We've landed a rental firm that sends rehab machines to clinics and to patients' homes after shoulder and elbow surgery. They want a continuous passive motion machine for the arm, on a castor stand, that moves a strapped-in shoulder or elbow slowly back and forth. We'd build 500 a year. It gets bumped through doors, wiped with disinfectant and set up by people in a hurry, so adjusting it and taking the elbow part off must need no tools.

It has to suit either arm, in bed or in a chair: at least 135 degrees at the shoulder and 110 at the elbow, at up to 3 degrees a second. Allow for a 5 kg arm on the shoulder part; for elbow work, a 2 kg forearm moving and a 3 kg upper arm at rest. Shoulder to palm runs from 600 to 700 mm, and arms go up to 340 mm round. The turning axis must set anywhere from 750 to 1,000 mm off the floor, and the plane of the swing must lay over flat to either side. The base has to stay inside a 750 mm circle, with legs that go under a bed with 150 mm clear. One person lifts it into a van, so 18 kg at most. It mustn't tip with the rated arm at any setting, whichever way the castors point.

It runs on 220 V, 50 Hz, 50 W, with an ordinary detachable C13 cord, to IEC 60601-1. The patient holds a stop that works even if the electronics hang. If the arm resists, the machine backs off; if the power fails, the arm stays where it is. We're a small medical workshop with saws, lathes, mills and welding, and the usual outside suppliers for castings, forgings, sheet work, mouldings, extrusions, printing, plating, sewing and circuit boards.

---

**What the arm asks of the shaft**

The arm's weight acts at the forearm cuff, 458 mm from the shoulder axis at the basic setting. With the length slides right out (57 and 45 mm) that becomes 560 mm, so 50 N gives 28 N m. The moving frames add an estimated 8 N m. I rate the drive at 40 N m, where the controller reverses at the latest, and size the shaft for the 55 it gives at its current limit.

Laid over flat, the same 36 N m bends the shaft instead of turning it, and the drive's torque then acts about the column. Those two cases size the bearings and the column.

**One shaft for two joints**

A second motor at the elbow would weigh about 0.4 kg and add only 1.2 N m at 0.3 m. It loses because it brings a second gear set, and wires across a joint that renters fold. Instead one shaft runs through the box, with the shoulder bar on its left end and an elbow frame on its right. No wire runs on a moving frame or through the column.

The price is that both frames swing together. The elbow frame ends its stroke at 125 degrees, so it comes off for larger shoulder strokes, and for an arm of over about 2 kg.

**Holding the arm when the power fails**

A planetary gear straight on the shaft would need a brake for 36 N m. A single-start worm does without. Its lead angle is atan(1.5/20) = 4.3 degrees, against a friction angle of about 6. Two starts would give 8.5 degrees and let the arm fall.

The worm set is bought: module 1.5, 40 teeth, 40 mm centres. At an estimated 41% efficiency:
- 40 N m asks 40/(40 x 0.41) = 2.4 N m of the gearmotor, which is rated at 3.
- 55 N m asks 3.35, which is over the rating and must be agreed with its maker.
- 3.7 degrees a second asks 25 rpm, and the motor gives 32 at rated torque.

The shaft is C45, 20 mm in two 6004 bearings 40 mm apart between centres. Laid flat, 36 N m loads each with about 0.9 kN. Dowels under gear case and motor bracket keep motor and worm in line.

**Fitting left, right, bed and chair**

The shoulder bar sits on a saddle whose four pins enter a ring of twelve holes in the hub. Five turns of a hand screw free it, and the bar and its stroke turn in 30 degree steps. The cam stays keyed to the shaft, and the limit switches and last stop stay on the gear lid, so a new setting never moves them out of step.

The bars are 25 x 40 x 2 extruded 6063. At 55 N m the slotted section sees 55,000/2,370 = 23 MPa. Slides put the grip 578 to 727 mm from the axis. An elbow hinge in the bar is held by pins at each 30 degrees.

**An elbow frame that comes off by hand**

Two S355 tubes, 12 x 1.5 mm, carry the forearm pad. One yields at 116 mm³ x 355 MPa = 41 N m, so a selector in the rear wall cuts the drive to about 20 N m for elbow work. Left on shoulder, the selector alone would let 55 N m bend a jammed rail and hurt the forearm. So the main board gives the full torque only when the selector says shoulder and the switch in the floor finds no elbow frame; a broken lead on either leaves 20 N m. At that limit the controller reverses at 10 N m over the frames' weight, which takes an arm of 10/(9.81 x 0.458) = 2.2 kg, or 1.8 with the slides right out. A heavier one needs the frame off. The frame fits on two hub pins in one position only, so the shaft's sensor always reads its true angle. A hardened pin in a curved slot stops it at -3 and 128 degrees whatever the electrics do. One thumb screw and one knob release frame and upper-arm seat together.

**Column, swivel and tilt**

Height is clamped by a knob on a 30 mm inner tube, and an 80 N gas spring roughly balances the head. The clamp can't also hold the swivel: 55 N m at 15 mm radius is 3.7 kN of friction. So a key in the outer column runs in one of five slots in a ring on the inner tube. At the top height it still bears over 10 mm, at about 80 MPa. The slots match the five legs, so with the head upright the bar stays over a leg. Lifting the head 24 mm past the top frees it to swivel.

The tilt joint is indexed each 30 degrees by a 6 mm plunger at 26 mm radius. Sized for 60 N m, it carries 2.3 kN, or 82 MPa in shear.

**The base against tipping**

Castors sit at 300 mm radius. With four, the tipping line through their stems would lie 212 mm from the centre; with five, it lies at 243 mm. Wheels that trail inward take up to 28 mm off both. Five it is. At 267 mm radius the line would lie at 216, and an arm of 4.2 kg with the slides right out could tip the stand. Ballast for every setting would take an estimated 8 kg and break the mass limit. The main board therefore carries a tilt sensor, and the controller refuses unsafe settings and reverses on half a degree of lean. That alone won't do: see Tipping below.

**How it is made at 500 a year**

- The base is sawn and laser-cut S235, welded and powder coated.
- The covers are moulded in flame-retardant ABS. Sheet metal would need separate bosses, seam lips and hub rings; a mould forms them in one shot, and asks for draft and an even 3 mm wall.
- Gear case, hinge and mounting block are milled from 6061. Castings would still need every seat bored.
- Discs, hubs and the shaft are turned.
- Trays, shelf and chassis are laser cut.
- Motor, worm set, bearings, castors, gas spring, knobs and a medical 24 V, 50 W supply are bought.

**Stopping without software**

The patient's switch breaks a relay that holds itself, and the relay shorts the motor. A broken cord does the same. Both limit switches lie in the motor's lead. Every plug on the main board differs, so leads can't be swapped in service.

**Assembly and service**

Weld and coat the base, drop in the inner column, then add the tilt joint and mounting block. Gear case and motor are built up first, then screwed to the chassis, which is screwed down through the lower cover. Shelf, supply and wiring follow, then the upper cover and the two arm modules. Four screws lift the upper cover, to set the angle sensor and, with an angled screwdriver, the limit switches. The cuffs' belts and liners come off for washing.

**Check against the brief**

- Shoulder 135 degrees: met upright without the elbow frame, at 154 (-4 to 150). Missed with it on, at 125. Laid over to the bar's side, the column stands 121 mm behind the shaft and 131 below it as the head sees it, at 227 degrees. That clears the stroke as drawn, but not one turned 120 degrees on for a chair (116 to 270); the bar must then be set 90 back instead (-94 to 60). A 5 kg arm with the slides right out is refused near level, which shortens it too until the ballast is in and the controller's limits are reset.
- Elbow 110 degrees: met, 125.
- Speed: met, 3.7 degrees a second against the 3 asked; the controller must cap it at 3.
- Loads: the drive carries the arm with the elbow frame off, at 36 of 40 N m, and the forearm with it on, at 20 N x 0.157 m = 3.1 of 10. The fixed seat carries the upper arm: 30 N just beyond the front 10 mm rod puts about 37 N on it, which at 0.13 m bends it at about 50 MPa, and C45 yields above 300. The stand doesn't bear the arm at every setting.
- Arm length and girth: met, 578 to 727 mm, and cuff belts for 380 mm.
- Either arm, bed or chair: met at the shoulder by turning the bar on its hub, but a hanging stroke needs height. With the slides right out the grip's rim reaches 745 mm below the shaft, so it is sure to pass over the legs only with the axis above 136 + 745 = 881 mm; does any chair put the shoulder lower? The elbow frame has one position only, so its fit to each arm is to be tested.
- Axis height: met upright, 735 to 1,035 mm. Missed laid flat, where the drive's centre sets from 604 to 904. 1,000 there takes 96 mm more travel, so a third tube; does the buyer need it?
- Swing plane: tilts 90 degrees each way, but not every stroke is allowed there. Laid to the elbow's side at low heights, the upper-arm seat meets the column's collar and knob, so the elbow part has to come off first. For elbow work the head must be raised first.
- Base circle: met as drawn, about 747 mm with all castors trailing outward. That leaves 1.5 mm a side, so the reach of their brake pedals must be measured before the legs are cut.
- Under the bed: met, leg tops at 136 mm.
- Mass: about 14.4 kg with the shoulder part and 16.5 with both, to be weighed. Ballast takes it past 18, so the head must lift off by hand, and take the inner tube and gas spring with it, or the spring could throw the bare tube up. Both parts are to be weighed; does 18 kg a lift suit the buyer?
- Tipping: missed by weight alone. With the bar level, castors inward and slides right out, I estimate it goes at 5.7 kg on a level floor; at the basic setting, 7.9. Laid flat with the bar out between the legs, it goes at about 4. The controller refuses that, and the long 5 kg arm near level too, since a sloping floor would use up its margin. With the power off it can't, so the base must also carry fixed ballast, worked out for 5 kg at every setting on IEC 60601-1's 5 degree slope. Laid flat, 5 kg lacks an estimated 5 N m on the level and 11 more on the slope; 0.2 m inside the tipping line, that takes some 8 kg.
- No tools: met for the adjustments and the elbow part.
- Bumps and wiping: to be tested. The keys lie under one sealed film, but the side vents rule out spraying. The forearm pad, its bands and belt are sewn leather, which disinfectant dries out and cracks; they must change to a wipeable coated fabric.
- Supply and cord: met, 220 V, C14 inlet. Motor and electronics take 24 x 1.1 + 5 x 0.5 = 29 W, which leaves 21 of the 50 for losses.
- IEC 60601-1, patient stop and back-off: to be tested.
- Power failure: the worm holds; to be tested under vibration.

A weak spot stays open: the head may nod by an estimated 1.6 degrees at full height, which the controller learns in the first stroke and leaves out of the lean. It could learn a real lean with it, so the inner tube needs a longer guide, sized from the measured nod, before release.

The model that follows has no ballast, lift-off head, longer guide, coated fabric on the forearm pad or third tube; I hold its release for the first four, and for the buyer's answer on the last.

design.py (build123d, millimetres) builds the pieces and their assembly, and ends with product, the parts list, where each made piece names the folder of its shop programs. Its other words: bodies: what moves as one, the first standing still; joins: how the copies of a body hold; joints: a tree, each at 0 in the pose drawn; after: joints that move first; holds_by: the pair that keeps a setting, or hand, or load; stops: copies that meet at the end of a range; loops: pins that close a linkage; couples: gears, screws, belts and cables; followers: pushed along until they touch; springs: their two ends; cables: drawn only; order: each copy with the way it comes from, and how far; show: about six seconds of the product at work; slack: loose by nature, but captive; yearly: how many are made in a year; spec: the ratings, loads, sizes and flows of such a product; drives: what moves each axis; tools: tool points with their payload; tolerances: datums, sizes and fits that matter, by piece. Part 1 of 5:

FILE: design.py
"""Shoulder and elbow continuous passive motion machine on a castor stand."""
import functools
import math
from typing import NamedTuple

from build123d import *


X, Y, Z = (1, 0, 0), (0, 1, 0), (0, 0, 1)
NX, NY, NZ = (-1, 0, 0), (0, -1, 0), (0, 0, -1)
UP = (Align.CENTER, Align.CENTER, Align.MIN)
DOWN = (Align.CENTER, Align.CENTER, Align.MAX)
PITCH = {2: 0.4, 3: 0.5, 4: 0.7, 5: 0.8, 6: 1, 8: 1.25, 10: 1.5, 12: 1.5}  # metric coarse; M12 is the plunger's fine thread
CLEAR = {3: 3.4, 4: 4.5, 5: 5.5, 6: 6.6, 8: 8.5}
EDGE = 0.5  # lead-in chamfer on turned pieces
SLIP, PIN_TIGHT, PIN_SLIP = 0.01, 0.03, 0.03  # bearing housings are so much over size (H7), dowel holes so much under to press, or over to slip


# ---------------------------------------------------------------- sketches and holes
def polar(r, angle):
    return r * math.cos(math.radians(angle)), r * math.sin(math.radians(angle))


def frame(origin, z=Z, x=None):
    """A place whose z and x point the given ways."""
    return Plane(origin, x_dir=x, z_dir=z).location


def corner(a, b, c):
    """The arc that rounds b = (x, y, radius) between a and c: start, middle, end, and its angle, positive to the left."""
    p = Vector(b[:2])
    u, v = (p - Vector(a[:2])).normalized(), (Vector(c[:2]) - p).normalized()
    turn = math.atan2(u.cross(v).Z, u.dot(v))
    back = b[2] * math.tan(abs(turn) / 2)
    return p - u * back, p + (v - u).normalized() * (b[2] / math.cos(turn / 2) - b[2]), p + v * back, math.degrees(turn)


def path(points, closed=False):
    """Lines through points; a point (x, y, radius) is rounded."""
    stops = [corner(points[k - 1], p, points[(k + 1) % len(points)])[:3] if len(p) > 2 else (Vector(p),) for k, p in enumerate(points)]
    edges = []
    for k, stop in enumerate(stops):
        if len(stop) > 1:
            edges.append(Edge.make_three_point_arc(*stop))
        following = stops[(k + 1) % len(stops)][0]
        if (closed or k + 1 < len(stops)) and (following - stop[-1]).length > 1e-6:
            edges.append(Edge.make_line(stop[-1], following))
    return Wire(edges)


def outline(points):
    """The face inside a closed path, looking up."""
    area = sum(a[0] * b[1] - a[1] * b[0] for a, b in zip(points, [*points[1:], points[0]]))
    return Face(path(points if area > 0 else points[::-1], closed=True))


def beside(points, gap, closed=False):
    """The path that runs gap to the left of another."""
    moved = []
    for k, p in enumerate(points):
        before, after = points[k - 1], points[(k + 1) % len(points)]
        u, v = (Vector(p[:2]) - Vector(before[:2])).normalized(), (Vector(after[:2]) - Vector(p[:2])).normalized()
        if not closed:
            u, v = (v, v) if k == 0 else (u, u) if k == len(points) - 1 else (u, v)
        q = Vector(p[:2]) + Vector(Z).cross(u + v) * (gap / (1 + u.dot(v)))
        moved.append((q.X, q.Y, p[2] - gap * math.copysign(1, u.cross(v).Z)) if len(p) > 2 else (q.X, q.Y))
    return moved


def strip(points, thickness):
    """The section of a sheet that is bent along a centre line."""
    return outline(beside(points, -thickness / 2) + beside(points, thickness / 2)[::-1])


def mirrored(points):
    """A path from its right half: that half, then its mirror image back."""
    return [*points, *[(-p[0], *p[1:]) for p in points[::-1] if p[0]]]


def arc_slot(r, start, end, width):
    """A curved slot about the origin, between two angles."""
    rim = lambda d, a: polar(r + d * width / 2, a)
    tip = lambda a, way: tuple(c + t for c, t in zip(polar(r, a), polar(width / 2, a + 90 * way)))
    middle = (start + end) / 2
    arcs = [(rim(1, start), rim(1, middle), rim(1, end)), (rim(1, end), tip(end, 1), rim(-1, end)),
            (rim(-1, end), rim(-1, middle), rim(-1, start)), (rim(-1, start), tip(start, -1), rim(1, start))]
    return Face(Wire([Edge.make_three_point_arc(*a) for a in arcs]))


def stepped(start, steps, inside=False, edge=EDGE):
    """A turned contour [(r, z), ...] from steps (diameter, z at its end), with its exposed corners chamfered."""
    way, points, z = (1 if inside else -1), [], start
    for k, (d, end) in enumerate(steps):
        drops = [way * (steps[j][0] - d) / 2 if 0 <= j < len(steps) else edge for j in (k - 1, k + 1)]
        first, last = (min(edge, max(drop, 0)) for drop in drops)
        points += [(d / 2 + way * first, z), (d / 2, z + first), (d / 2, end - last), (d / 2 + way * last, end)]
        z = end
    return [p for k, p in enumerate(points) if k == 0 or math.dist(p, points[k - 1]) > 1e-9]


def half_section(outer, inner=None):
    """The half section of a turned piece, ready to revolve about z."""
    return Plane.XZ * outline(outer + (inner[::-1] if inner else [(0, outer[-1][1]), (0, outer[0][1])]))


class Bore(NamedTuple):
    kind: str  # drill, flat (flat-bottomed), ream or tap
    d: float
    at: tuple
    way: tuple
    depth: float
    through: bool = False
    sink: float = 0  # diameter of a countersink


def bores(kind, d, places, way, depth, through=False, sink=0):
    return [Bore(kind, d, tuple(at), tuple(way), depth, through, sink) for at in places]


def pin_seats(d, places, way, depth):
    """Blind holes with a lead-in, into which dowel pins are pressed down to the floor."""
    return bores("ream", d - PIN_TIGHT, places, way, depth, sink=d + 0.6)


def pilot_depth(bore):
    """A blind thread has two pitches of drilled hole under it."""
    return bore.depth + (2 * PITCH[bore.d] if bore.kind == "tap" and not bore.through else 0)


def drill(*groups):
    """Cuts holes in the part that is being built."""
    for bore in (b for group in groups for b in group):
        mouth = Plane(bore.at, z_dir=bore.way)
        cutters = [Solid.make_cylinder(bore.d / 2, bore.depth + 1, mouth.offset(-1))]
        if pilot_depth(bore) > bore.depth:
            cutters.append(Solid.make_cylinder(round(bore.d - PITCH[bore.d] + 1e-6, 1) / 2, pilot_depth(bore), mouth))
        if bore.sink:
            cutters.append(Solid.make_cone(bore.sink / 2, bore.d / 2, (bore.sink - bore.d) / 2, mouth))
        for cutter in cutters:
            add(cutter, mode=Mode.SUBTRACT)


def threads(*groups):
    return [{"male": False, "d": b.d, "pitch": PITCH[b.d], "from": b.at, "to": tuple(p + w * b.depth for p, w in zip(b.at, b.way))} for group in groups for b in group if b.kind == "tap"]


def male(d, start, end):
    return [{"male": True, "d": d, "pitch": PITCH[d], "from": (0, 0, start), "to": (0, 0, end)}]


def grid(xs, ys, z):
    return [(x, y, z) for x in xs for y in ys]


# ---------------------------------------------------------------- axes
AXIS_Y, AXIS_Z = 121, 855  # output axis
TILT_Z = 724
ARM_ANGLE, ARM_RANGE = 41, 150  # shoulder bar above level
ELBOW_ANGLE, ELBOW_RANGE = 45, 125
ARM_LOWEST = ARM_ANGLE - ELBOW_ANGLE  # the bar's angle when the elbow frame lies level
HEAD = Pos(0, AXIS_Y, AXIS_Z)  # the drive box is laid out from the output axis
ARM = HEAD * Rot(ARM_ANGLE, 0, 0)  # y runs along the bar
ELBOW = HEAD * Rot(ELBOW_ANGLE, 0, 0)
AXIAL = frame((0, 0, 0), X, Y)  # z along the output shaft

# ---------------------------------------------------------------- stand
CASTOR_D, CASTOR_W, CASTOR_H, CASTOR_TRAIL, CASTOR_HEAD, CASTOR_STEM = 65, 22, 93, 28, 42, 15
CASTOR_R = 300  # with the brake pedals outward, the base fills a 747 circle
CASTOR_TURNS = (-52, -42, 137, -60, -62)  # the way each wheel trails
LEGS, LEG_ANGLE = 5, -38.5
LEG_W, LEG_H, LEG_CORNER, LEG_END, LEG_Z = 25, 40, 4, 320, 96
LEG_WALL = 3
COLUMN_D, COLUMN_WALL, COLUMN_FOOT = 45, 2, 84  # cold-drawn tube, EN 10305-2: its bore holds 0.1 and has no seam bead
COLUMN_TOP = 499  # inside the collar
BASE_HUB_D, BASE_HUB_WALL, BASE_HUB_TOP = 50, 2.3, 146  # the legs are welded to this hub, and the column stands in it
FOOT_T, FOOT_HOLE, BUFFER = 4, 4.5, (10, 30, 50)  # a rubber buffer ends the way down, and guides the gas spring's rod
NUT_D, NUT_L = 16, 20  # castor nut
NUT_OUT = stepped(0, [(19, LEG_Z - CASTOR_H), (NUT_D, NUT_L)])
NUT_HOLE = bores("tap", 10, [(0, 0, 0)], Z, NUT_L, True)
LEG_HOLE = bores("drill", NUT_D + 0.5, [(CASTOR_R, 0, -LEG_H / 2)], Z, LEG_WALL, True)
KNOB_Z, KNOB_ANGLE = 508, -37
COLLAR_D, COLLAR_Z, COLLAR_H, COLLAR_LIP = 55, 482, 58, 6
POST_D, POST_WALL, POST_TOP = 30, 2, 676
LOWER, RAISE, SWIVEL_LIFT = 120, 180, 24  # height travel, and the lift beyond it that frees the swivel
GUIDE_D, GUIDE_NECK, GUIDE_L, GUIDE_FLANGE, GUIDE_Z = 40.7, 37.8, 53, 3, 480
COLLAR_OUT = [(COLLAR_D / 2 - EDGE, 0), (COLLAR_D / 2, EDGE), (COLLAR_D / 2, COLLAR_H - 4), (COLLAR_D / 2 - 4, COLLAR_H)]
COLLAR_IN = stepped(0, [(COLUMN_D + 0.3, COLUMN_TOP + GUIDE_FLANGE - COLLAR_Z), (GUIDE_NECK + 0.2, COLLAR_H - COLLAR_LIP), (POST_D + 2, COLLAR_H)], inside=True)
COLLAR_SET_ANGLES, COLLAR_SET_Z = (60, 150), 8
COLLAR_HOLES = bores("tap", 8, [(COLLAR_D / 2, 0, KNOB_Z - COLLAR_Z)], NX, 10, True) + [
    Bore("tap", 5, (*polar(COLLAR_D / 2, a), COLLAR_SET_Z), (*polar(-1, a), 0), 6, True) for a in COLLAR_SET_ANGLES]
GUIDE_OUT = stepped(0, [(GUIDE_D, COLUMN_TOP - GUIDE_Z), (COLUMN_D - 0.2, COLUMN_TOP + GUIDE_FLANGE - GUIDE_Z), (GUIDE_NECK, GUIDE_L)])
GUIDE_IN = stepped(0, [(POST_D + 0.2, GUIDE_L)], inside=True)
PAD_D, PAD_L = 10, 3  # brass pressure pad
PAD_OUT = stepped(0, [(PAD_D, PAD_L)])
GUIDE_HOLE = bores("drill", PAD_D + 0.2, [(GUIDE_NECK / 2, 0, KNOB_Z - GUIDE_Z)], NX, 6, True)
POST_PLUG_D = POST_D - 2 * POST_WALL - 0.35  # room for the raw tube's bore
# A key in the column runs in one of the stop ring's five slots. It takes the drive's torque when the head is tilted, and keeps the bar over a leg.
# At the top height, where the gas spring's stroke ends, it still bears over 10 mm (80 MPa at 55 N m). To swivel, the head's whole weight is lifted further
# by hand; let go, it sinks back, and the key's point runs down a funnel into the nearest slot. The funnels meet, so the ring can't rest between two
RING_Z, RING_L, RING_BORE, RING_PIN, RING_PIN_Z, RING_PIN_ANGLES = COLUMN_FOOT + BUFFER[2] + LOWER, 46, 10, (5, 8), 34, (0, 144, 216)
POST_BOTTOM = GUIDE_Z - RAISE - SWIVEL_LIFT
RING_OUT = stepped(0, [(GUIDE_D - 0.2, POST_BOTTOM - RING_Z), (POST_PLUG_D, RING_L)])
RING_IN = stepped(0, [(RING_BORE, RING_L)], inside=True)
RING_PIN_FLOOR = POST_D / 2 - 0.3 - RING_PIN[1]
RING_HOLES = [hole for a in RING_PIN_ANGLES for hole in pin_seats(RING_PIN[0], [(*polar(POST_PLUG_D / 2, a), RING_PIN_Z)], (*polar(-1, a), 0), POST_PLUG_D / 2 - RING_PIN_FLOOR)]
RING_PILOT_D, RING_PILOT_POINT, RING_VENT_D = 4.8, 118, 3  # each seat is drilled on into the bore, and its pin stands on the cone that the pilot drill leaves
RING_VENTS = [Bore("drill", RING_VENT_D, seat.at, seat.way, (POST_PLUG_D - RING_BORE) / 2 + 0.5, True) for seat in RING_HOLES]
FEATHER_T, FEATHER_W, FEATHER_POINT, FEATHER_ANGLE, FEATHER_Z = 4, 8, 3.8, LEG_ANGLE + 1.5 * 360 / LEGS, COLUMN_FOOT + BUFFER[2] - 2
FEATHER_L = POST_BOTTOM + RAISE - FEATHER_Z
FEATHER_R = math.sqrt((COLUMN_D / 2 - COLUMN_WALL)**2 - (FEATHER_W / 2)**2) - FEATHER_T / 2
RING_SLOT = (13, FEATHER_W + 0.2, 3)  # floor, width, corner
FUNNEL_R, FUNNEL_W, FUNNEL_DEEP = 18, 4, 9.9  # where the 45 degree flanks of a funnel would end: radius, width, depth
PLUG_WELDS = bores("drill", 6, [(COLUMN_D / 2, 0, FEATHER_Z - COLUMN_FOOT + FEATHER_L - down) for down in range(12, FEATHER_L, 70)], NX, COLUMN_WALL + 0.5, True)  # welded full and ground flush
GAS_ROD, GAS_TUBE, GAS_STUD = (8, 427), (18, 345), (6, 12)  # diameter, length; the gas spring carries the head when the knob is loose; its rod only stands on the foot plate
NECK_SCREW_Z, NECK_SCREW_ANGLES = 668, (75, 180, 300)  # uneven, so that the neck fits one way only
POST_HOLES = [Bore("drill", 5.1, (*polar(POST_D / 2, a), z - POST_BOTTOM), (*polar(-1, a), 0), POST_WALL + 1, True)
              for z, angles in ((RING_Z + RING_PIN_Z, RING_PIN_ANGLES), (NECK_SCREW_Z, NECK_SCREW_ANGLES)) for a in angles]


def make_column():
    with BuildPart() as column:
        with BuildSketch():
            Circle(COLUMN_D / 2)
            Circle(COLUMN_D / 2 - COLUMN_WALL, mode=Mode.SUBTRACT)
        extrude(amount=COLUMN_TOP - COLUMN_FOOT)
        drill(PLUG_WELDS)
    return column.part


def make_column_key():
    with BuildPart() as key:
        Box(FEATHER_T, FEATHER_W, FEATHER_L, align=UP)
        chamfer(key.faces().sort_by(Axis.Z)[-1].edges().filter_by(Axis.X), FEATHER_POINT)
    return key.part


def make_base_hub():
    with BuildPart() as base:
        with BuildSketch():
            Circle(BASE_HUB_D / 2)
            Circle(BASE_HUB_D / 2 - BASE_HUB_WALL, mode=Mode.SUBTRACT)
        extrude(amount=BASE_HUB_TOP - COLUMN_FOOT)
    return base.part


def make_foot_plate():
    with BuildPart() as plate:
        with BuildSketch():
            Circle(BASE_HUB_D / 2)
            Circle(FOOT_HOLE / 2, mode=Mode.SUBTRACT)
        extrude(amount=FOOT_T)
    return plate.part


def make_leg():
    with BuildPart() as leg:
        with BuildSketch(Plane.YZ):
            RectangleRounded(LEG_W, LEG_H, LEG_CORNER)
            RectangleRounded(LEG_W - 2 * LEG_WALL, LEG_H - 2 * LEG_WALL, LEG_CORNER - LEG_WALL, mode=Mode.SUBTRACT)
        extrude(amount=LEG_END)
        Cylinder(BASE_HUB_D / 2, 2 * LEG_H, mode=Mode.SUBTRACT)  # coped to the hub
        drill(LEG_HOLE)
    return leg.part


def make_leg_end():
    with BuildPart() as end:
        with BuildSketch():
            RectangleRounded(LEG_W, LEG_H, LEG_CORNER)
        extrude(amount=LEG_WALL)
    return end.part


def make_castor_nut():
    with BuildPart() as nut:
        revolve(half_section(NUT_OUT), Axis.Z)
        drill(NUT_HOLE)
    return nut.part


def make_collar():
    with BuildPart() as collar:
        revolve(half_section(COLLAR_OUT, COLLAR_IN), Axis.Z)
        drill(COLLAR_HOLES)
    return collar.part


def make_guide_bush():
    with BuildPart() as bush:
        revolve(half_section(GUIDE_OUT, GUIDE_IN), Axis.Z)
        drill(GUIDE_HOLE)
    return bush.part


def make_pressure_pad():
    with BuildPart() as pad:
        revolve(half_section(PAD_OUT), Axis.Z)
    return pad.part


def make_inner_column():
    with BuildPart() as post:
        with BuildSketch():
            Circle(POST_D / 2)
            Circle(POST_D / 2 - POST_WALL, mode=Mode.SUBTRACT)
        extrude(amount=POST_TOP - POST_BOTTOM)
        drill(POST_HOLES)
    return post.part


def ring_slots():
    floor, width, radius = RING_SLOT
    with BuildSketch() as slots:
        with PolarLocations(floor + COLUMN_D / 4, LEGS, FEATHER_ANGLE):
            RectangleRounded(COLUMN_D / 2, width, radius)
    return slots.sketch


def make_stop_ring():
    with BuildPart() as ring:
        revolve(half_section(RING_OUT, RING_IN), Axis.Z)
        extrude(ring_slots(), POST_BOTTOM - RING_Z, mode=Mode.SUBTRACT)
        with BuildSketch(mode=Mode.PRIVATE) as mouth:
            RectangleRounded(COLUMN_D / 2 + 2 * FUNNEL_DEEP, FUNNEL_W + 2 * FUNNEL_DEEP, FUNNEL_DEEP)
        funnel = extrude(mouth.sketch, FUNNEL_DEEP - 1, taper=45, mode=Mode.PRIVATE)
        for place in PolarLocations(FUNNEL_R + COLUMN_D / 4, LEGS, FEATHER_ANGLE).local_locations:
            add(place * funnel, mode=Mode.SUBTRACT)
        drill(RING_HOLES, RING_VENTS)
        with Locations(*[Plane(seat.at, z_dir=seat.way).offset(seat.depth) for seat in RING_HOLES]):
            Cone(RING_PILOT_D / 2, 0, RING_PILOT_D / 2 / math.tan(math.radians(RING_PILOT_POINT / 2)), align=UP, mode=Mode.SUBTRACT)
    return ring.part


# ---------------------------------------------------------------- tilt joint
TILT_D, TILT_FRONT, TILT_BACK, TILT_FLAT, TILT_RANGE = 64, -12, 13, 30, 90
NECK_D, NECK_PLUG = 20, 30
NECK_SQUARE, NECK_CORNER, NECK_TIGHT, NECK_DEPTH, NECK_PIN, NECK_PIN_L = 15, 3.5, 0.04, 20, 21, 16  # a square end clocks the neck in the disc
NECK_TOP, NECK_SOCKET, NECK_PIN_FLOOR = TILT_Z - TILT_FLAT - POST_TOP, NECK_DEPTH + 1.5, TILT_BACK - 0.5 - NECK_PIN_L
NECK_OUT = stepped(-NECK_PLUG, [(POST_PLUG_D, 0), (POST_D - 0.4, 2), (NECK_D, NECK_TOP + NECK_DEPTH)])
NECK_THREAD = bores("tap", GAS_STUD[0], [(0, 0, -NECK_PLUG)], Z, GAS_STUD[1] + 2)
NECK_HOLES = [Bore("tap", 5, (*polar(POST_PLUG_D / 2, a), NECK_SCREW_Z - POST_TOP), (*polar(-1, a), 0), 7.5) for a in NECK_SCREW_ANGLES] + bores(
    "flat", 5.1, [(0, NECK_SQUARE / 2, TILT_Z - NECK_PIN - POST_TOP)], NY, NECK_SQUARE / 2 - NECK_PIN_FLOOR)
INDEX_R, INDEX_STEP, INDEX_W, INDEX_DEPTH = 26, 30, 6.1, 5.5
NOTCH_ANGLES = [side * a for side in (-1, 1) for a in range(90, 180, INDEX_STEP)]
TILT_STOP_R, STOP_PIN, STOP_GROOVE, STOP_DEPTH = 15, 6, 6.4, 4
TILT_OUT = stepped(TILT_FRONT, [(TILT_D, TILT_BACK)], edge=1)
TILT_THREAD = bores("tap", 10, [(0, 0, TILT_FRONT)], Z, TILT_BACK - TILT_FRONT, True, 11.5)
INDEX_HOLES = bores("flat", INDEX_W, [(*polar(INDEX_R, a), TILT_BACK) for a in range(INDEX_STEP - 90, 90, INDEX_STEP)], NZ, INDEX_DEPTH)
TILT_PIN_HOLE = bores("ream", 5 - PIN_TIGHT, [(-NECK_PIN, 0, TILT_BACK)], NZ, TILT_BACK - NECK_SQUARE / 2 + 1, True, 5.6)
TILT_WASHER_D, TILT_WASHER_T, TILT_PIVOT, TILT_SHOULDER, TILT_STOP_L = 44, 1, 12, 20, 16
TILT_SPRINGS, TILT_SPRING = 3, (25, 12.2, 1.5, 1.65)  # in series they are squeezed 1.2, and press with 2,000 N or more at any tolerance
LUG_W, LUG_BELOW, LUG_CORNER, FLANGE_Z, FLANGE_T, FLANGE_W = 56, 24, 20, 35, 9, 40
LUG_FRONT, LUG_BACK = TILT_BACK + TILT_WASHER_T, TILT_BACK + TILT_SHOULDER - TILT_SPRINGS * TILT_SPRING[3]
TILT_STOP_TIP = TILT_BACK - STOP_DEPTH + 0.5
LUG_SCREWS = grid((-18, 18), (21,), FLANGE_Z + FLANGE_T)
LUG_HOLES = (bores("ream", TILT_PIVOT + 0.03, [(0, LUG_FRONT, 0)], Y, LUG_BACK - LUG_FRONT, True) + bores("tap", 12, [(0, LUG_FRONT, INDEX_R)], Y, LUG_BACK - LUG_FRONT, True)
             + pin_seats(STOP_PIN, [(0, LUG_FRONT, TILT_STOP_R)], Y, TILT_STOP_TIP + TILT_STOP_L - LUG_FRONT) + bores("tap", 8, LUG_SCREWS, NZ, 16))
BLOCK_W, BLOCK_FRONT, BLOCK_BACK, BLOCK_BOTTOM, BLOCK_TOP, BLOCK_CORNER = 60, -157, -41, -87, -72, 6
ROD_D, ROD_YS, ROD_Z, ROD_START = 10, (-135, -61), -79.5, -53
MOUNT_D, MOUNT_TOP, MOUNT_XS, MOUNT_YS = 13, -64, (-23, 23), (-119, -49)
SLIT_W, ROD_KNOB = 1.5, (-5, -148)
BLOCK_WINDOW = (56, 17)  # between the rods
BLOCK_SCREWS = [(x, y - AXIS_Y, BLOCK_TOP) for x, y, z in LUG_SCREWS]
BLOCK_HOLES = (bores("tap", 6, grid(MOUNT_XS, MOUNT_YS, MOUNT_TOP), NZ, 14) + bores("drill", CLEAR[8], BLOCK_SCREWS, NZ, BLOCK_TOP - BLOCK_BOTTOM, True)
               + bores("flat", 14, BLOCK_SCREWS, NZ, 8.5) + bores("tap", 5, [(*ROD_KNOB, BLOCK_TOP)], NZ, BLOCK_TOP - ROD_Z, True)
               + bores("drill", CLEAR[5], [(*ROD_KNOB, BLOCK_BOTTOM)], Z, ROD_Z - BLOCK_BOTTOM, True) + bores("drill", ROD_D + 0.1, grid((BLOCK_W / 2,), ROD_YS, ROD_Z), NX, BLOCK_W, True))


def stop_groove(r, start, end):
    """A curved groove in which the stop pin travels from one angle to the other."""
    slack = math.degrees((STOP_GROOVE - STOP_PIN) / 2 / r)
    return arc_slot(r, start + slack, end - slack, STOP_GROOVE)


def neck_square(oversize=0):
    with BuildSketch() as square:
        RectangleRounded(NECK_SQUARE + oversize, NECK_SQUARE + oversize, NECK_CORNER + oversize / 2)
    return square.sketch


def make_neck():
    with BuildPart() as neck:
        revolve(half_section(NECK_OUT), Axis.Z)
        split(bisect_by=Plane.XY.offset(NECK_TOP), keep=Keep.BOTTOM)
        extrude(Pos(0, 0, NECK_TOP) * neck_square(NECK_TIGHT), NECK_DEPTH)
        chamfer(neck.faces().sort_by(Axis.Z)[-1].edges(), EDGE)
        drill(NECK_THREAD, NECK_HOLES)
    return neck.part


def make_tilt_disc():
    with BuildPart() as disc:
        revolve(half_section(TILT_OUT), Axis.Z)
        with Locations((-TILT_FLAT - TILT_D / 2, 0, 0)):
            Box(TILT_D, TILT_D, TILT_D, mode=Mode.SUBTRACT)  # seat for the neck
        extrude(Plane.YZ.offset(-TILT_FLAT) * neck_square(), NECK_SOCKET, mode=Mode.SUBTRACT)
        chamfer(disc.faces().sort_by(Axis.X)[0].inner_wires()[0].edges(), EDGE)
        with BuildSketch(Plane.XY.offset(TILT_BACK)):
            for angle in NOTCH_ANGLES:
                with Locations(polar(INDEX_R + 5, angle)):
                    SlotCenterToCenter(10, INDEX_W, rotation=angle)
        extrude(amount=-INDEX_DEPTH, mode=Mode.SUBTRACT)
        extrude(Pos(0, 0, TILT_BACK) * stop_groove(TILT_STOP_R, -TILT_RANGE, TILT_RANGE), STOP_DEPTH, NZ, mode=Mode.SUBTRACT)
        drill(TILT_THREAD, INDEX_HOLES, TILT_PIN_HOLE)
    return disc.part


def make_tilt_washer():
    with BuildPart() as washer:
        with BuildSketch():
            Circle(TILT_WASHER_D / 2)
            Circle(TILT_PIVOT / 2 + 0.2, mode=Mode.SUBTRACT)
            with Locations((TILT_STOP_R, 0)):
                Circle(STOP_PIN / 2 + 0.1, mode=Mode.SUBTRACT)
        extrude(amount=TILT_WASHER_T)
    return washer.part


def make_tilt_bracket():
    with BuildPart() as bracket:
        lug = outline(mirrored([(LUG_W / 2, FLANGE_Z), (LUG_W / 2, -LUG_BELOW, LUG_CORNER)]))
        extrude(Plane.XZ.offset(-LUG_FRONT) * lug, LUG_BACK - LUG_FRONT, Y)
        with Locations((0, FLANGE_W / 2, FLANGE_Z)):
            Box(LUG_W, FLANGE_W, FLANGE_T, align=UP)
        drill(LUG_HOLES)
    return bracket.part


def block_window():
    with BuildSketch() as window:
        with Locations((0, sum(ROD_YS) / 2)):
            SlotOverall(*BLOCK_WINDOW, rotation=90)
    return window.sketch


def make_mounting_block():
    with BuildPart() as block:
        with BuildSketch(Plane.XY.offset(BLOCK_BOTTOM)):
            with Locations((0, (BLOCK_FRONT + BLOCK_BACK) / 2)):
                RectangleRounded(BLOCK_W, BLOCK_BACK - BLOCK_FRONT, BLOCK_CORNER)
            add(block_window(), mode=Mode.SUBTRACT)
        extrude(amount=BLOCK_TOP - BLOCK_BOTTOM)
        with Locations(*grid(MOUNT_XS, MOUNT_YS, BLOCK_TOP)):
            Cylinder(MOUNT_D / 2, MOUNT_TOP - BLOCK_TOP, align=UP)  # posts through the cover's floor
        with Locations((0, (BLOCK_FRONT + ROD_YS[0]) / 2, ROD_Z)):
            Box(BLOCK_W, ROD_YS[0] - BLOCK_FRONT, SLIT_W, mode=Mode.SUBTRACT)  # clamp slit of the front rod
        drill(BLOCK_HOLES)
    return block.part


# ---------------------------------------------------------------- covers and keypad
BOX_HALF, BOX_FRONT, BOX_REAR, BOX_EDGE, WALL, DRAFT = 66, -203, 55, 8, 3, 2
SEAM_ANGLE, SEAM_GAP, LIP_H, LIP_IN, LIP_PLAY = 4.4, 0.4, 2.5, 1.6, 0.2
PANEL_ANGLE, PANEL_Y, PANEL_Z, CREASE_Y, CROWN_Z = 11.5, -104, 47.5, -37, 57
FLOOR_FLAT, FLOOR_FRONT_Z, FLOOR_REAR_Z = (-150, -41), -66.5, -65.5
HUB_RING_D, HUB_RING_H, HUB_HOLE_D = 60, 2.5, 34
SHUT_OFF = 5  # the flanks of the hub openings lean, as the mould's halves shut on each other there; behind the dust rings
SEAM = Plane((0, 0, 0), X, (0, *polar(1, 90 + SEAM_ANGLE)))
PANEL = Plane((0, PANEL_Y, PANEL_Z), X, (0, *polar(1, 90 + PANEL_ANGLE)))
BOSSES = [(x, y) for x in (-50, 50) for y in (-189, 36)]  # cover screws
BOSS_D, BOSS_FLOOR, BOSS_HEAD_D, BOSS_DRAFT, INSERT_D, INSERT_L = 8, 2.5, 7.4, 0.6, 4, 6
INLET_Y, INLET_Z, INLET_CUT = -88, -39, (27.5, 47.5)  # IEC 60320 C14 inlet with switch and two fuses, clear of the upper-arm seat
SOCKET_X, SOCKET_Z, SOCKET_D = -34, -16, 12  # GX12 socket of the hand switch
SELECTOR_X, SELECTOR_CUT = 40, (8.5, 13.5)  # a rocker switch in the rear wall selects the elbow's or the shoulder's torque limit
PROBE_AT, PROBE_D, PROBE_L, PROBE_GAP = (-40, ROD_YS[1]), 8, 30, 1  # an inductive switch in the floor sees the elbow module's rear rod
VENTS, VENT_W, VENT_L = [(side * x, -6) for side in (-1, 1) for x in (35, 41, 47, 53)], 2.5, 48  # air comes in through the floor
SIDE_VENTS, SIDE_VENT_L = [(range(-178, -122, 6), -30), (range(-54, -30, 6), -21)], 20  # and leaves on the right, beside the supply and beside the buzzer
OVERLAY_W, OVERLAY_L, OVERLAY_T = 106, 120, 0.3
PLATE_W, PLATE_L, PLATE_T, LEDGE = 103, 117, 1.5, 3.5
WINDOW_AT, WINDOW_W, WINDOW_H, WINDOW_LAP = (-10.5, 30.5), 62, 36, 1.5
KEY_W, KEY_H, KEY_CORNER, ARROW_D, START_D = 14, 9, 3, 13, 16
KEY_RISE = 0.5  # the keys are pillows embossed in one unbroken film
KEY_STEM, KEY_TRAVEL = 3.45, 0.25  # a switch's stem stands under each
MODE_KEYS = [(34, 40), (34, 21), *[(-35 + 16.5 * k, -7.5) for k in range(4)]]
STEP_KEYS, ARROW_KEYS, START_KEY = [(-25, -23), (2, -23)], [(-26, -40), (8, -40)], (38, -36)
ALL_KEYS = [*MODE_KEYS, *STEP_KEYS, *ARROW_KEYS, START_KEY]
PANEL_POSTS, POST_HOLE, POST_H = [(-40, 4), (40, -5), (40, 49), (-40, -48), (24, -48)], 4.15, 8  # self-clinching standoffs
BOARD_T, PANEL_BOARD, BOARD_HOLE = 1.6, (90, 105), 3.2
PANEL_SOCKET = (10, 4)
DISPLAY_PINS, PIN_PITCH = {-1: 4, 1: 2}, 2.54  # the display stands on four pins in front and two behind, so it fits one way only


def slope(angle):
    return math.tan(math.radians(angle))


def seam_z(y):
    return y * slope(SEAM_ANGLE)


def wall_y(y, z):
    """Where an end wall, which meets the seam at y, lies at the height z."""
    return y - math.copysign(abs(z - seam_z(y)) * slope(DRAFT), y)


def cover_profile(side):
    """A cover from the side, anticlockwise, drawn on a little past the seam."""
    panel_z = lambda y: PANEL_Z + (y - PANEL_Y) * slope(PANEL_ANGLE)
    past = [(y + math.copysign(6 * slope(DRAFT), y), seam_z(y) - 6 * side) for y in (BOX_FRONT, BOX_REAR)]
    if side > 0:
        brow = panel_z(BOX_FRONT)
        return [*past, (wall_y(BOX_REAR, CROWN_Z), CROWN_Z, 50), (CREASE_Y, panel_z(CREASE_Y), 80), (wall_y(BOX_FRONT, brow), panel_z(wall_y(BOX_FRONT, brow)), 20)]
    return [*past[::-1], (wall_y(BOX_FRONT, FLOOR_FRONT_Z), FLOOR_FRONT_Z, 12), *[(y, BLOCK_TOP) for y in FLOOR_FLAT], (wall_y(BOX_REAR, FLOOR_REAR_Z), FLOOR_REAR_Z, 20)]


def side_wall(side, hand, inset=0):
    """The plane of a cover's side wall, which leans in from the seam; z points out."""
    return Plane((hand * BOX_HALF, 0, 0), z_dir=Vector(hand, 0, 0) + SEAM.z_dir * side * slope(DRAFT)).offset(-inset)


@functools.cache
def cover_body(side, inset):
    """The smooth body of the upper (1) or lower (-1) cover, or with inset the room inside it."""
    with BuildPart() as body:
        extrude(Plane.YZ * outline(beside(cover_profile(side), inset, closed=True)), BOX_HALF + 5, both=True)
        for hand in (-1, 1):
            split(bisect_by=side_wall(side, hand, inset), keep=Keep.BOTTOM)
        rims = [e for f in body.faces() if abs(f.normal_at().X) > 0.9 for e in f.edges()]
        fillet([e for e in rims if side * SEAM.to_local_coords(e.center()).Z > 0], BOX_EDGE - inset)
    with BuildPart() as rings:
        Cylinder(HUB_RING_D / 2 - inset, 2 * BOX_HALF + 20, rotation=(0, 90, 0))
        for hand in (-1, 1):
            split(bisect_by=side_wall(side, hand, inset - HUB_RING_H), keep=Keep.BOTTOM)
        split(bisect_by=SEAM.offset(-2 * side), keep=Keep.TOP if side > 0 else Keep.BOTTOM)
    return body.part + rings.part


def lip_zone(inset, low, high):
    """The plan of the seam drawn in by inset, between two heights over the seam."""
    with BuildPart() as zone:
        with BuildSketch(Plane.XY.offset(-40)):
            with Locations((0, (BOX_FRONT + BOX_REAR) / 2)):
                RectangleRounded(2 * (BOX_HALF - inset), BOX_REAR - BOX_FRONT - 2 * inset, BOX_EDGE - inset)
        extrude(amount=80)
        split(bisect_by=SEAM.offset(low), keep=Keep.TOP)
        split(bisect_by=SEAM.offset(high), keep=Keep.BOTTOM)
    return zone.part


def post(x, y, z, d, length):
    """A drafted post or pin, d across at the height z, that widens over length (up if positive)."""
    return Solid.make_cone(d / 2, d / 2 + abs(length) * slope(BOSS_DRAFT), abs(length), Plane((x, y, z), z_dir=(0, 0, length)))


def inlet_place():
    wall = side_wall(-1, 1)
    at = Axis((0, INLET_Y, INLET_Z), X).intersect(wall)
    return frame(at, wall.z_dir, Vector(Y).cross(wall.z_dir))


def socket_place(x=SOCKET_X):
    return frame((x, wall_y(BOX_REAR, SOCKET_Z) - WALL / math.cos(math.radians(DRAFT)), SOCKET_Z), (0, *polar(1, -DRAFT)), X)


def hub_opening(side):
    """A cover's half of the openings for both hubs, drawn on out of its walls."""
    r, past = HUB_HOLE_D / 2, 5
    apex = r / math.sin(math.radians(SHUT_OFF))
    half = (apex + past) * slope(SHUT_OFF)
    with BuildPart() as opening:
        extrude(Plane.YZ * outline([(-half, -side * past), (0, side * apex, r), (half, -side * past)]), BOX_HALF + 10, both=True)
    return opening.part


def vent_core(ys, z):
    """A row of side vents, drawn on out of the cover."""
    with BuildPart() as vents:
        with BuildSketch(Plane.YZ.offset(BOX_HALF - 2 * WALL)):
            with Locations(*[(y, z) for y in ys]):
                SlotOverall(SIDE_VENT_L, VENT_W, rotation=90)
        extrude(amount=4 * WALL)
        comb = vents.part.bounding_box()
        add(Solid.make_box(50, comb.size.Y, comb.size.Z, Plane((comb.max.X, comb.min.Y, comb.min.Z))))
    return vents.solid()


def side_cores():
    """The cut-outs for the mains inlet, the hand switch's socket, the torque selector and the side vents."""
    inlet, socket = (inlet_place() * Pos(0, 0, -WALL / 2)).position, (socket_place() * Pos(0, 0, WALL / 2)).position
    high, wide = INLET_CUT[0] + 0.1, INLET_CUT[1]
    return [Solid.make_box(50, wide, high, Plane(inlet - Vector(WALL, wide / 2, high / 2))), Solid.make_cylinder(SOCKET_D / 2 + 0.15, 50, Plane(socket - Vector(0, WALL, 0), z_dir=Y)),
            Solid.make_box(SELECTOR_CUT[0], 50, SELECTOR_CUT[1], Plane((SELECTOR_X - SELECTOR_CUT[0] / 2, socket.Y - WALL, socket.Z - SELECTOR_CUT[1] / 2))),
            *[vent_core(*row) for row in SIDE_VENTS]]


@functools.cache
def cover_outside(side):
    """What the cavity of the mould forms: the skin with its recesses."""
    with BuildPart() as skin:
        add(cover_body(side, 0))
        split(bisect_by=SEAM.offset(side * SEAM_GAP / 2), keep=Keep.TOP if side > 0 else Keep.BOTTOM)
        if side > 0:
            extrude(PANEL.offset(-PLATE_T) * Pos(0, -0.15) * Face.make_rect(PLATE_W + 0.6, PLATE_L + 1), 5, Z, mode=Mode.SUBTRACT)  # seat of the panel plate
        else:
            for x, y in BOSSES:
                add(post(x, y, seam_z(y) - BOSS_FLOOR, BOSS_HEAD_D, -80), mode=Mode.SUBTRACT)  # screw wells
    return skin.part


def make_upper_cover():
    with BuildPart() as cover:
        add(cover_outside(1))
        add(cover_body(1, WALL).cut(*[post(x, y, seam_z(y), BOSS_D, 80) for x, y in BOSSES]), mode=Mode.SUBTRACT)
        add(lip_zone(LIP_IN - LIP_PLAY, -1, LIP_H + SEAM_GAP).cut(*[post(x, y, -30, 12, 60) for x, y in BOSSES]), mode=Mode.SUBTRACT)  # rebate
        for x, y in BOSSES:
            add(post(x, y, seam_z(y), BOSS_D, 1))
            add(post(x, y, seam_z(y) + 50, INSERT_D - 1.05, -50) & cover_body(1, WALL), mode=Mode.SUBTRACT)  # cored right up to the roof
        extrude(PANEL.offset(-PLATE_T / 2) * Face.make_rect(PLATE_W - 2 * LEDGE, PLATE_L - 2 * LEDGE), 5, NZ, mode=Mode.SUBTRACT)
        add(hub_opening(1), mode=Mode.SUBTRACT)
    return cover.part


def make_lower_cover():
    with BuildPart() as cover:
        add(cover_outside(-1))
        add(cover_body(-1, WALL), mode=Mode.SUBTRACT)
        add(lip_zone(LIP_IN, -0.5, LIP_H) - lip_zone(WALL - 0.2, -1, LIP_H + 1) - Solid.make_cylinder(HUB_RING_D / 2 + 1, 160, Plane.YZ.offset(-80)))  # tongue
        for x, y in BOSSES:
            add((post(x, y, seam_z(y), BOSS_HEAD_D + 4, -80) & cover_body(-1, WALL / 2)) - post(x, y, seam_z(y) - BOSS_FLOOR, BOSS_HEAD_D, -80))
            with Locations((x, y, seam_z(y))):
                Cylinder(CLEAR[3] / 2, 2 * BOSS_FLOOR + 1, mode=Mode.SUBTRACT)
        with Locations(*grid(MOUNT_XS, MOUNT_YS, BLOCK_TOP)):
            with Locations((0, 0, WALL - 1)):
                Cone(MOUNT_D / 2 + 2.4, MOUNT_D / 2 + 2.3, MOUNT_TOP - BLOCK_TOP - WALL + 1, align=UP)  # collars that the chassis holds down
            Cone(MOUNT_D / 2 + 0.15, MOUNT_D / 2 + 0.3, MOUNT_TOP - BLOCK_TOP, align=UP, mode=Mode.SUBTRACT)
        add(post(*PROBE_AT, BLOCK_TOP, PROBE_D + 0.6, WALL), mode=Mode.SUBTRACT)
        add(hub_opening(-1), mode=Mode.SUBTRACT)
        add(side_cores(), mode=Mode.SUBTRACT)
        with BuildSketch(Plane.XY.offset(BLOCK_TOP)):
            with Locations(*VENTS):
                SlotOverall(VENT_L, VENT_W, rotation=90)
        extrude(amount=4 * WALL, mode=Mode.SUBTRACT)
    return cover.part


def key_feet():
    """Where the keys rise from the film; the plate is open under them."""
    with BuildSketch() as feet:
        with Locations(*MODE_KEYS, *STEP_KEYS):
            RectangleRounded(KEY_W + 2 * KEY_RISE, KEY_H + 2 * KEY_RISE, KEY_CORNER + KEY_RISE)
        with Locations(*ARROW_KEYS):
            Circle(ARROW_D / 2 + KEY_RISE)
        with Locations(START_KEY):
            Circle(START_D / 2 + KEY_RISE)
    return feet.sketch


def make_panel_plate():
    with BuildPart() as plate:
        with BuildSketch():
            RectangleRounded(PLATE_W, PLATE_L, 2)
            add(key_feet(), mode=Mode.SUBTRACT)
            with Locations(WINDOW_AT):
                RectangleRounded(WINDOW_W + 2 * WINDOW_LAP + 0.4, WINDOW_H + 2 * WINDOW_LAP + 0.4, 1.2, mode=Mode.SUBTRACT)
            with Locations(*PANEL_POSTS):
                Circle(POST_HOLE / 2, mode=Mode.SUBTRACT)
        extrude(amount=PLATE_T)
    return plate.part


def overlay_outline():
    with BuildSketch() as film:
        RectangleRounded(OVERLAY_W, OVERLAY_L, 3)
        with Locations(WINDOW_AT):
            RectangleRounded(WINDOW_W, WINDOW_H, 1, mode=Mode.SUBTRACT)
    return film.sketch


def make_overlay():
    with BuildPart() as overlay:
        extrude(overlay_outline(), OVERLAY_T)
        extrude(Pos(0, 0, OVERLAY_T) * key_feet(), KEY_RISE, taper=45)
        extrude(key_feet(), KEY_RISE, taper=45, mode=Mode.SUBTRACT)
    return overlay.part


def make_window():
    with BuildPart() as window:
        with BuildSketch():
            RectangleRounded(WINDOW_W + 2 * WINDOW_LAP, WINDOW_H + 2 * WINDOW_LAP, 1)
        extrude(amount=PLATE_T)
    return window.part


def make_panel_board():
    with BuildPart() as board:
        with BuildSketch():
            Rectangle(*PANEL_BOARD)
            with Locations(*PANEL_POSTS):
                Circle(BOARD_HOLE / 2, mode=Mode.SUBTRACT)
        extrude(amount=BOARD_T)
    return board.part


# ---------------------------------------------------------------- drive, all of it
# A matched worm set, 40 between centres. The throated wheel bears along lines: 340 MPa at 40 N m by DIN 3996, where its bronze stands 425.
MODULE, WHEEL_TEETH, WORM_PD, PRESSURE, BACKLASH, WHEEL_PLAY = 1.5, 40, 20, 20, 0.12, 0.45
LEAD = math.pi * MODULE
WORM_Z = -(MODULE * WHEEL_TEETH + WORM_PD) / 2
WORM_HALF, WORM_SEAT, WORM_END, WORM_TIP = 14, 21, -53, 1.1
WORM_ROOT = WORM_PD - 2.5 * MODULE
MAIN_BEARING, WORM_BEARING = (20, 42, 12, 27), (10, 26, 8, 15.1)  # 6004 and 7000: bore, outside, width, inner ring
MAIN_BORE, WORM_BORE = MAIN_BEARING[1] + SLIP, WORM_BEARING[1] + SLIP  # only the inner rings are pressed on
WORM_FLOOR, WORM_JOURNAL, WORM_NECK, WORM_CREST = WORM_SEAT + WORM_BEARING[2], WORM_BEARING[0] + 0.006, 14.5, WORM_PD + 2 * MODULE
WORM_OUT = [*stepped(WORM_END, [(8, -WORM_FLOOR - 1), (WORM_JOURNAL, -WORM_SEAT), (WORM_NECK, -WORM_HALF - 3)])[:-1],
            (WORM_CREST / 2, -WORM_HALF + 0.5), (WORM_CREST / 2, WORM_HALF - 0.5),  # the thread runs out on cones
            *stepped(WORM_HALF + 3, [(WORM_NECK, WORM_SEAT), (WORM_JOURNAL, WORM_FLOOR)])[1:]]
WORM_FLAT, WORM_FLAT_L = 3, 9
WHEEL_HALF, WHEEL_HUB, SEAT_X, CASE_HALF, CASE_FACE, POCKET_D, POCKET_X = 9, 12, 14, 30, 24, 68, -13
SHAFT_D, END_D, SHOULDER_X, SHAFT_LEFT, SHAFT_RIGHT, COLLAR_RING_D = 20, 18, 62, -90, 100, 26
WHEEL_D, WHEEL_RIM, WHEEL_WEB, WHEEL_BOSS, WHEEL_WRAP = MODULE * (WHEEL_TEETH + 3), (46, 8), 4, 34, 60  # the rim's bore and half width; half the web; half the angle round the worm
WHEEL_SIDE = [(WHEEL_BOSS / 2, WHEEL_WEB, 1), (WHEEL_RIM[0] / 2, WHEEL_WEB, 1), (WHEEL_RIM[0] / 2, WHEEL_RIM[1]), (WHEEL_D / 2, WHEEL_RIM[1])]
WHEEL_OUT = [(WHEEL_BOSS / 2, -WHEEL_HALF), *[(r, -z, *rest) for r, z, *rest in WHEEL_SIDE], *WHEEL_SIDE[::-1], (WHEEL_BOSS / 2, WHEEL_HUB)]
WHEEL_IN = stepped(-WHEEL_HALF, [(SHAFT_D + 0.02, WHEEL_HUB)], inside=True)
SEAT_END, JOURNAL = SEAT_X + MAIN_BEARING[2] + 1, SHAFT_D + 0.008

SHAFT_OUT = stepped(SHAFT_LEFT, [(END_D - 0.03, -SHOULDER_X), (SHAFT_D - 0.04, -SEAT_END), (JOURNAL, -SEAT_X), (COLLAR_RING_D, -WHEEL_HALF),
                                 (JOURNAL, SEAT_END), (SHAFT_D - 0.04, SHOULDER_X), (END_D - 0.03, SHAFT_RIGHT)], edge=0.4)
SHAFT_HOLES = bores("tap", 8, [(0, 0, SHAFT_LEFT)], Z, 19) + bores("tap", 8, [(0, 0, SHAFT_RIGHT)], NZ, 20)
DRIVE_KEY, KEY_SUNK, KEYWAY_RISE = 6, 3.5, 2.8  # DIN 6885 A, 6 x 6
KEY_SEATS = [(-72.5, 20, END_D), (1.5, 20, SHAFT_D), (41, 20, SHAFT_D), (73.5, 20, END_D), (-38, 12, SHAFT_D)]  # middle, length, shaft
SPACER_OUT, SPACER_IN = stepped(0, [(COLLAR_RING_D, SEAT_X - WHEEL_HUB)], edge=0.2), stepped(0, [(SHAFT_D + 0.1, SEAT_X - WHEEL_HUB)], True, 0.2)
CASE_W, CASE_BOTTOM = 38, -60
CASE_BACK, CASE_LEDGE, CASE_BOSS_D, CASE_FILLET = -18, -20, 54, 9  # above the worm, the back is cut away round the bearing's boss
CHASSIS_T, CHASSIS_HALF, CHASSIS_FRONT, CHASSIS_REAR = 4, 60, -178, 24
CASE_OUTLINE = mirrored([(CASE_W, CASE_BOTTOM, 1), (CASE_W, 22, 10), (21, 45, 8)])
LID_SCREWS = [(-17, 37), (17, 37), (0, -52)]
CAP_W, CAP_T, CAP_CORNER, CAP_SCREW, CAP_SPIGOT_D = 35, 4, 4, 13.4, WORM_BEARING[1] - 0.2
CASE_FEET, CASE_DOWELS, DOWEL = [(x, y) for x in (-19, 19) for y in (-20, 16)], [(-19, -9), (19, -9)], (4, 10)  # dowels in the chassis line the motor up with the worm
POT_GEAR_TEETH, POT_MODULE, POT_POSTS, POT_POST_L, POT_PLATE_T = 36, 1, (-24, 24), 20, 2
POT_Z = -POT_MODULE * POT_GEAR_TEETH
CASE_HOLES = (bores("tap", 5, [(*p, CASE_FACE) for p in LID_SCREWS], NZ, 9.5) + bores("tap", 4, grid(POT_POSTS, (POT_Z,), -CASE_HALF), Z, 9.5)
              + bores("tap", 5, [(y, CASE_BOTTOM, x) for x, y in CASE_FEET], Y, 9.5) + pin_seats(DOWEL[0], [(y, CASE_BOTTOM, x) for x, y in CASE_DOWELS], Y, DOWEL[1] - CHASSIS_T))
CASE_CAP_HOLES = {side: bores("tap", 4, [(side * CASE_W, WORM_Z + a * CAP_SCREW, b * CAP_SCREW) for a in (-1, 1) for b in (-1, 1)], (-side, 0, 0), 9.5) for side in (-1, 1)}
PILOT_D = POCKET_D - 0.1
RELIEF_D, SHAFT_HOLE_D = 35, 21  # the shoulders touch the outer rings only; the shaft leaves through a narrow gap
CAM_Z, CAM_T, CAM_R, LOBE_R, LOBE_HALF, LOBE_RAMP = 31, 10, 32, 35, 69, 9  # the switches are set to trip 2 degrees outside the range
CAM_HUB_D, CAM_L = 34, 17  # the hub bears on the key's whole flank
CAM_STOP_R, CAM_STOP_L, CAM_STOP_OUT, OVERRUN = 26, 20, 9, 5  # the last stop, in degrees outside the range
LOBE_ANGLE = 90 - (ARM_LOWEST + ARM_RANGE) / 2  # from the keyway: the lobe stands upright at mid-travel
SWITCH_ANGLES, SWITCH_HOLES = (240, 300), (-4.75, 4.75)
SWITCH_ROLLER = (7, 14.4)  # top of the roller on the lobe: it rests at 16.8, switches at 14.8 and may go down to 14
SWITCH_PLACES = [Pos(0, 0, CASE_HALF) * Rot(0, 0, a + 90) * Pos(-SWITCH_ROLLER[0], -LOBE_R - SWITCH_ROLLER[1]) for a in SWITCH_ANGLES]
# Each switch sits on a plate that swings about its first screw and is locked by a slot in its tail: that sets the roller by 1 mm either way.
SWITCH_PLATE, SWITCH_TAIL, SWITCH_SET = (28.5, 13, 4), 15.5, 3.5
SWITCH_PLATE_HOLES = bores("drill", 2.1, [(SWITCH_HOLES[0], 0, SWITCH_PLATE[2])], NZ, SWITCH_PLATE[2], True) + bores("tap", 2, [(SWITCH_HOLES[1], 0, SWITCH_PLATE[2])], NZ, SWITCH_PLATE[2], True)
LID_HOLES = (bores("drill", CLEAR[5], [(*p, CASE_HALF) for p in LID_SCREWS], NZ, CASE_HALF - CASE_FACE, True, 11.3) + pin_seats(STOP_PIN, [(0, -CAM_STOP_R, CASE_HALF)], NZ, CAM_STOP_L - CAM_STOP_OUT)
             + [Bore("tap", d, tuple((place * Pos(x, 0)).position), NZ, CASE_HALF - CASE_FACE, True) for d, x in ((2, SWITCH_HOLES[0]), (3, SWITCH_TAIL)) for place in SWITCH_PLACES])
CAP_HOLES = bores("drill", CLEAR[4], grid((-CAP_SCREW, CAP_SCREW), (-CAP_SCREW, CAP_SCREW), -CAP_T), Z, CAP_T, True) + bores("drill", 9, [(0, 0, -CAP_T)], Z, CAP_T + 1, True)
# A cap closes each end of the worm's bore, and presses on its bearing's outer ring through shim rings, DIN 988. Each pack is 0.5 thick as drawn, and is made up
# between 0.1 and 1 in steps of 0.05 until the worm has no end play; the bearings' widths and the machined lengths ask for 0.4 to 0.75.
WORM_SHIM = (19, 26, 0.5)
CAP_SPIGOT, CAP_BORE = CASE_W - WORM_FLOOR - WORM_SHIM[2], 21
CAM_HOLES = bores("ream", SHAFT_D, [(0, 0, CAM_L)], NZ, CAM_L, True) + bores("tap", 5, [(LOBE_R, 0, CAM_T / 2)], NX, LOBE_R - SHAFT_D / 2 - KEYWAY_RISE + 1, True)
MOTOR_Y, MOTOR_D, MOTOR_GEAR, MOTOR_CAN, MOTOR_ENCODER, MOTOR_BOSS, MOTOR_PCD, MOTOR_SHAFT = -84, 36, 39.5, 57, 14, 22, 28, 20
MOTOR_SCREWS = [polar(MOTOR_PCD / 2, 45 + 90 * k) for k in range(4)]
BRACKET_W, BRACKET_T, BRACKET_TOP, BRACKET_FEET, BRACKET_DOWELS = 46, 8, 18, (-17, 17), (-9, 9)
BRACKET_HOLES = (bores("ream", MOTOR_BOSS + 0.03, [(0, 0, 0)], Z, BRACKET_T, True) + bores("drill", 3.2, [(*p, 0) for p in MOTOR_SCREWS], Z, BRACKET_T, True)
                 + pin_seats(DOWEL[0], grid(BRACKET_DOWELS, (CASE_BOTTOM - WORM_Z,), BRACKET_T / 2), Y, DOWEL[1] - CHASSIS_T)
                 + bores("tap", 4, grid(BRACKET_FEET, (CASE_BOTTOM - WORM_Z,), BRACKET_T / 2), Y, 9.5))
COUPLING_D, COUPLING_L, COUPLING_HUB = 20, 30, 10  # each shaft ends in its hub, 0.5 short of the spider
COUPLING_Y = (MOTOR_Y + MOTOR_SHAFT + WORM_END - COUPLING_L) / 2
POT_GEAR_X, GEAR_HUBS, GEAR_HUB_L, GEAR_W, GEAR_SCREW_Z = -32, (32, 20), 7, 5, 3.5
SHAFT_GEAR_OUT, POT_GEAR_OUT = (stepped(0, [(hub, GEAR_HUB_L), (POT_MODULE * (POT_GEAR_TEETH + 2), GEAR_HUB_L + GEAR_W)], edge=0.3) for hub in GEAR_HUBS)
SHAFT_GEAR_IN, POT_GEAR_IN = (stepped(0, [(d, GEAR_HUB_L + GEAR_W)], True, 0.3) for d in (SHAFT_D, 6.03))
SHAFT_GEAR_HOLE = bores("tap", 3, [(0, -GEAR_HUBS[0] / 2, GEAR_SCREW_Z)], Y, 8, True)  # a key turns this gear; the screw only keeps it in its place
POT_GEAR_HOLE = bores("tap", 3, [(GEAR_HUBS[1] / 2, 0, GEAR_SCREW_Z)], NX, 8, True)
POT_BUSH, POT_TAB = 7, 7.8
POT_TRIM = 8  # degrees either way: the potentiometer is turned until the elbow's limit trips at 127, then locked by its nut
SHELF_POSTS, SHELF_H, SHELF_T, SHELF_FRONT, SHELF_REAR = [(55, -126), (-55, -126), (55, -50), (-55, -50), (-55, -171)], 40, 2, -182, -44
NOTCH_X, NOTCH_L, NOTCH_YS = 52, 20, {1: -166, -1: -109}  # the mains leads come up on the right, the low-voltage leads on the left
SHELF_Z = CASE_BOTTOM + SHELF_H
EARTH_AT = (50, -168)
CHASSIS_OUTLINE = mirrored([(CHASSIS_HALF, CHASSIS_FRONT, 4), (CHASSIS_HALF, -42, 6), (55, -10, 10), (CASE_HALF, CHASSIS_REAR, 5)])  # wide where the output torque bends it
CHASSIS_WINDOWS = [(0, -150, 86, 44), (0, -104, 28, 34), (-42, -98, 22, 38), (42, -98, 22, 38), (0, 0, 18, 32)]  # x, y, width, length
CHASSIS_HOLES = bores("drill", CLEAR[5], [(*p, 0) for p in CASE_FEET], Z, CHASSIS_T, True, 11.3) + bores("tap", 4, [(*p, 0) for p in (*SHELF_POSTS, EARTH_AT)], Z, CHASSIS_T, True)
# Of each pair of dowels, one sits in a reamed hole and the other in a slot that points at it, which takes up 0.5 either way in their distance.
DOWEL_FIT, DOWEL_SLOT_L = DOWEL[0] + PIN_SLIP, 5
DOWEL_HOLES_AT, DOWEL_SLOTS_AT = ([case, (x, MOTOR_Y + BRACKET_T / 2)] for case, x in zip(CASE_DOWELS, BRACKET_DOWELS))
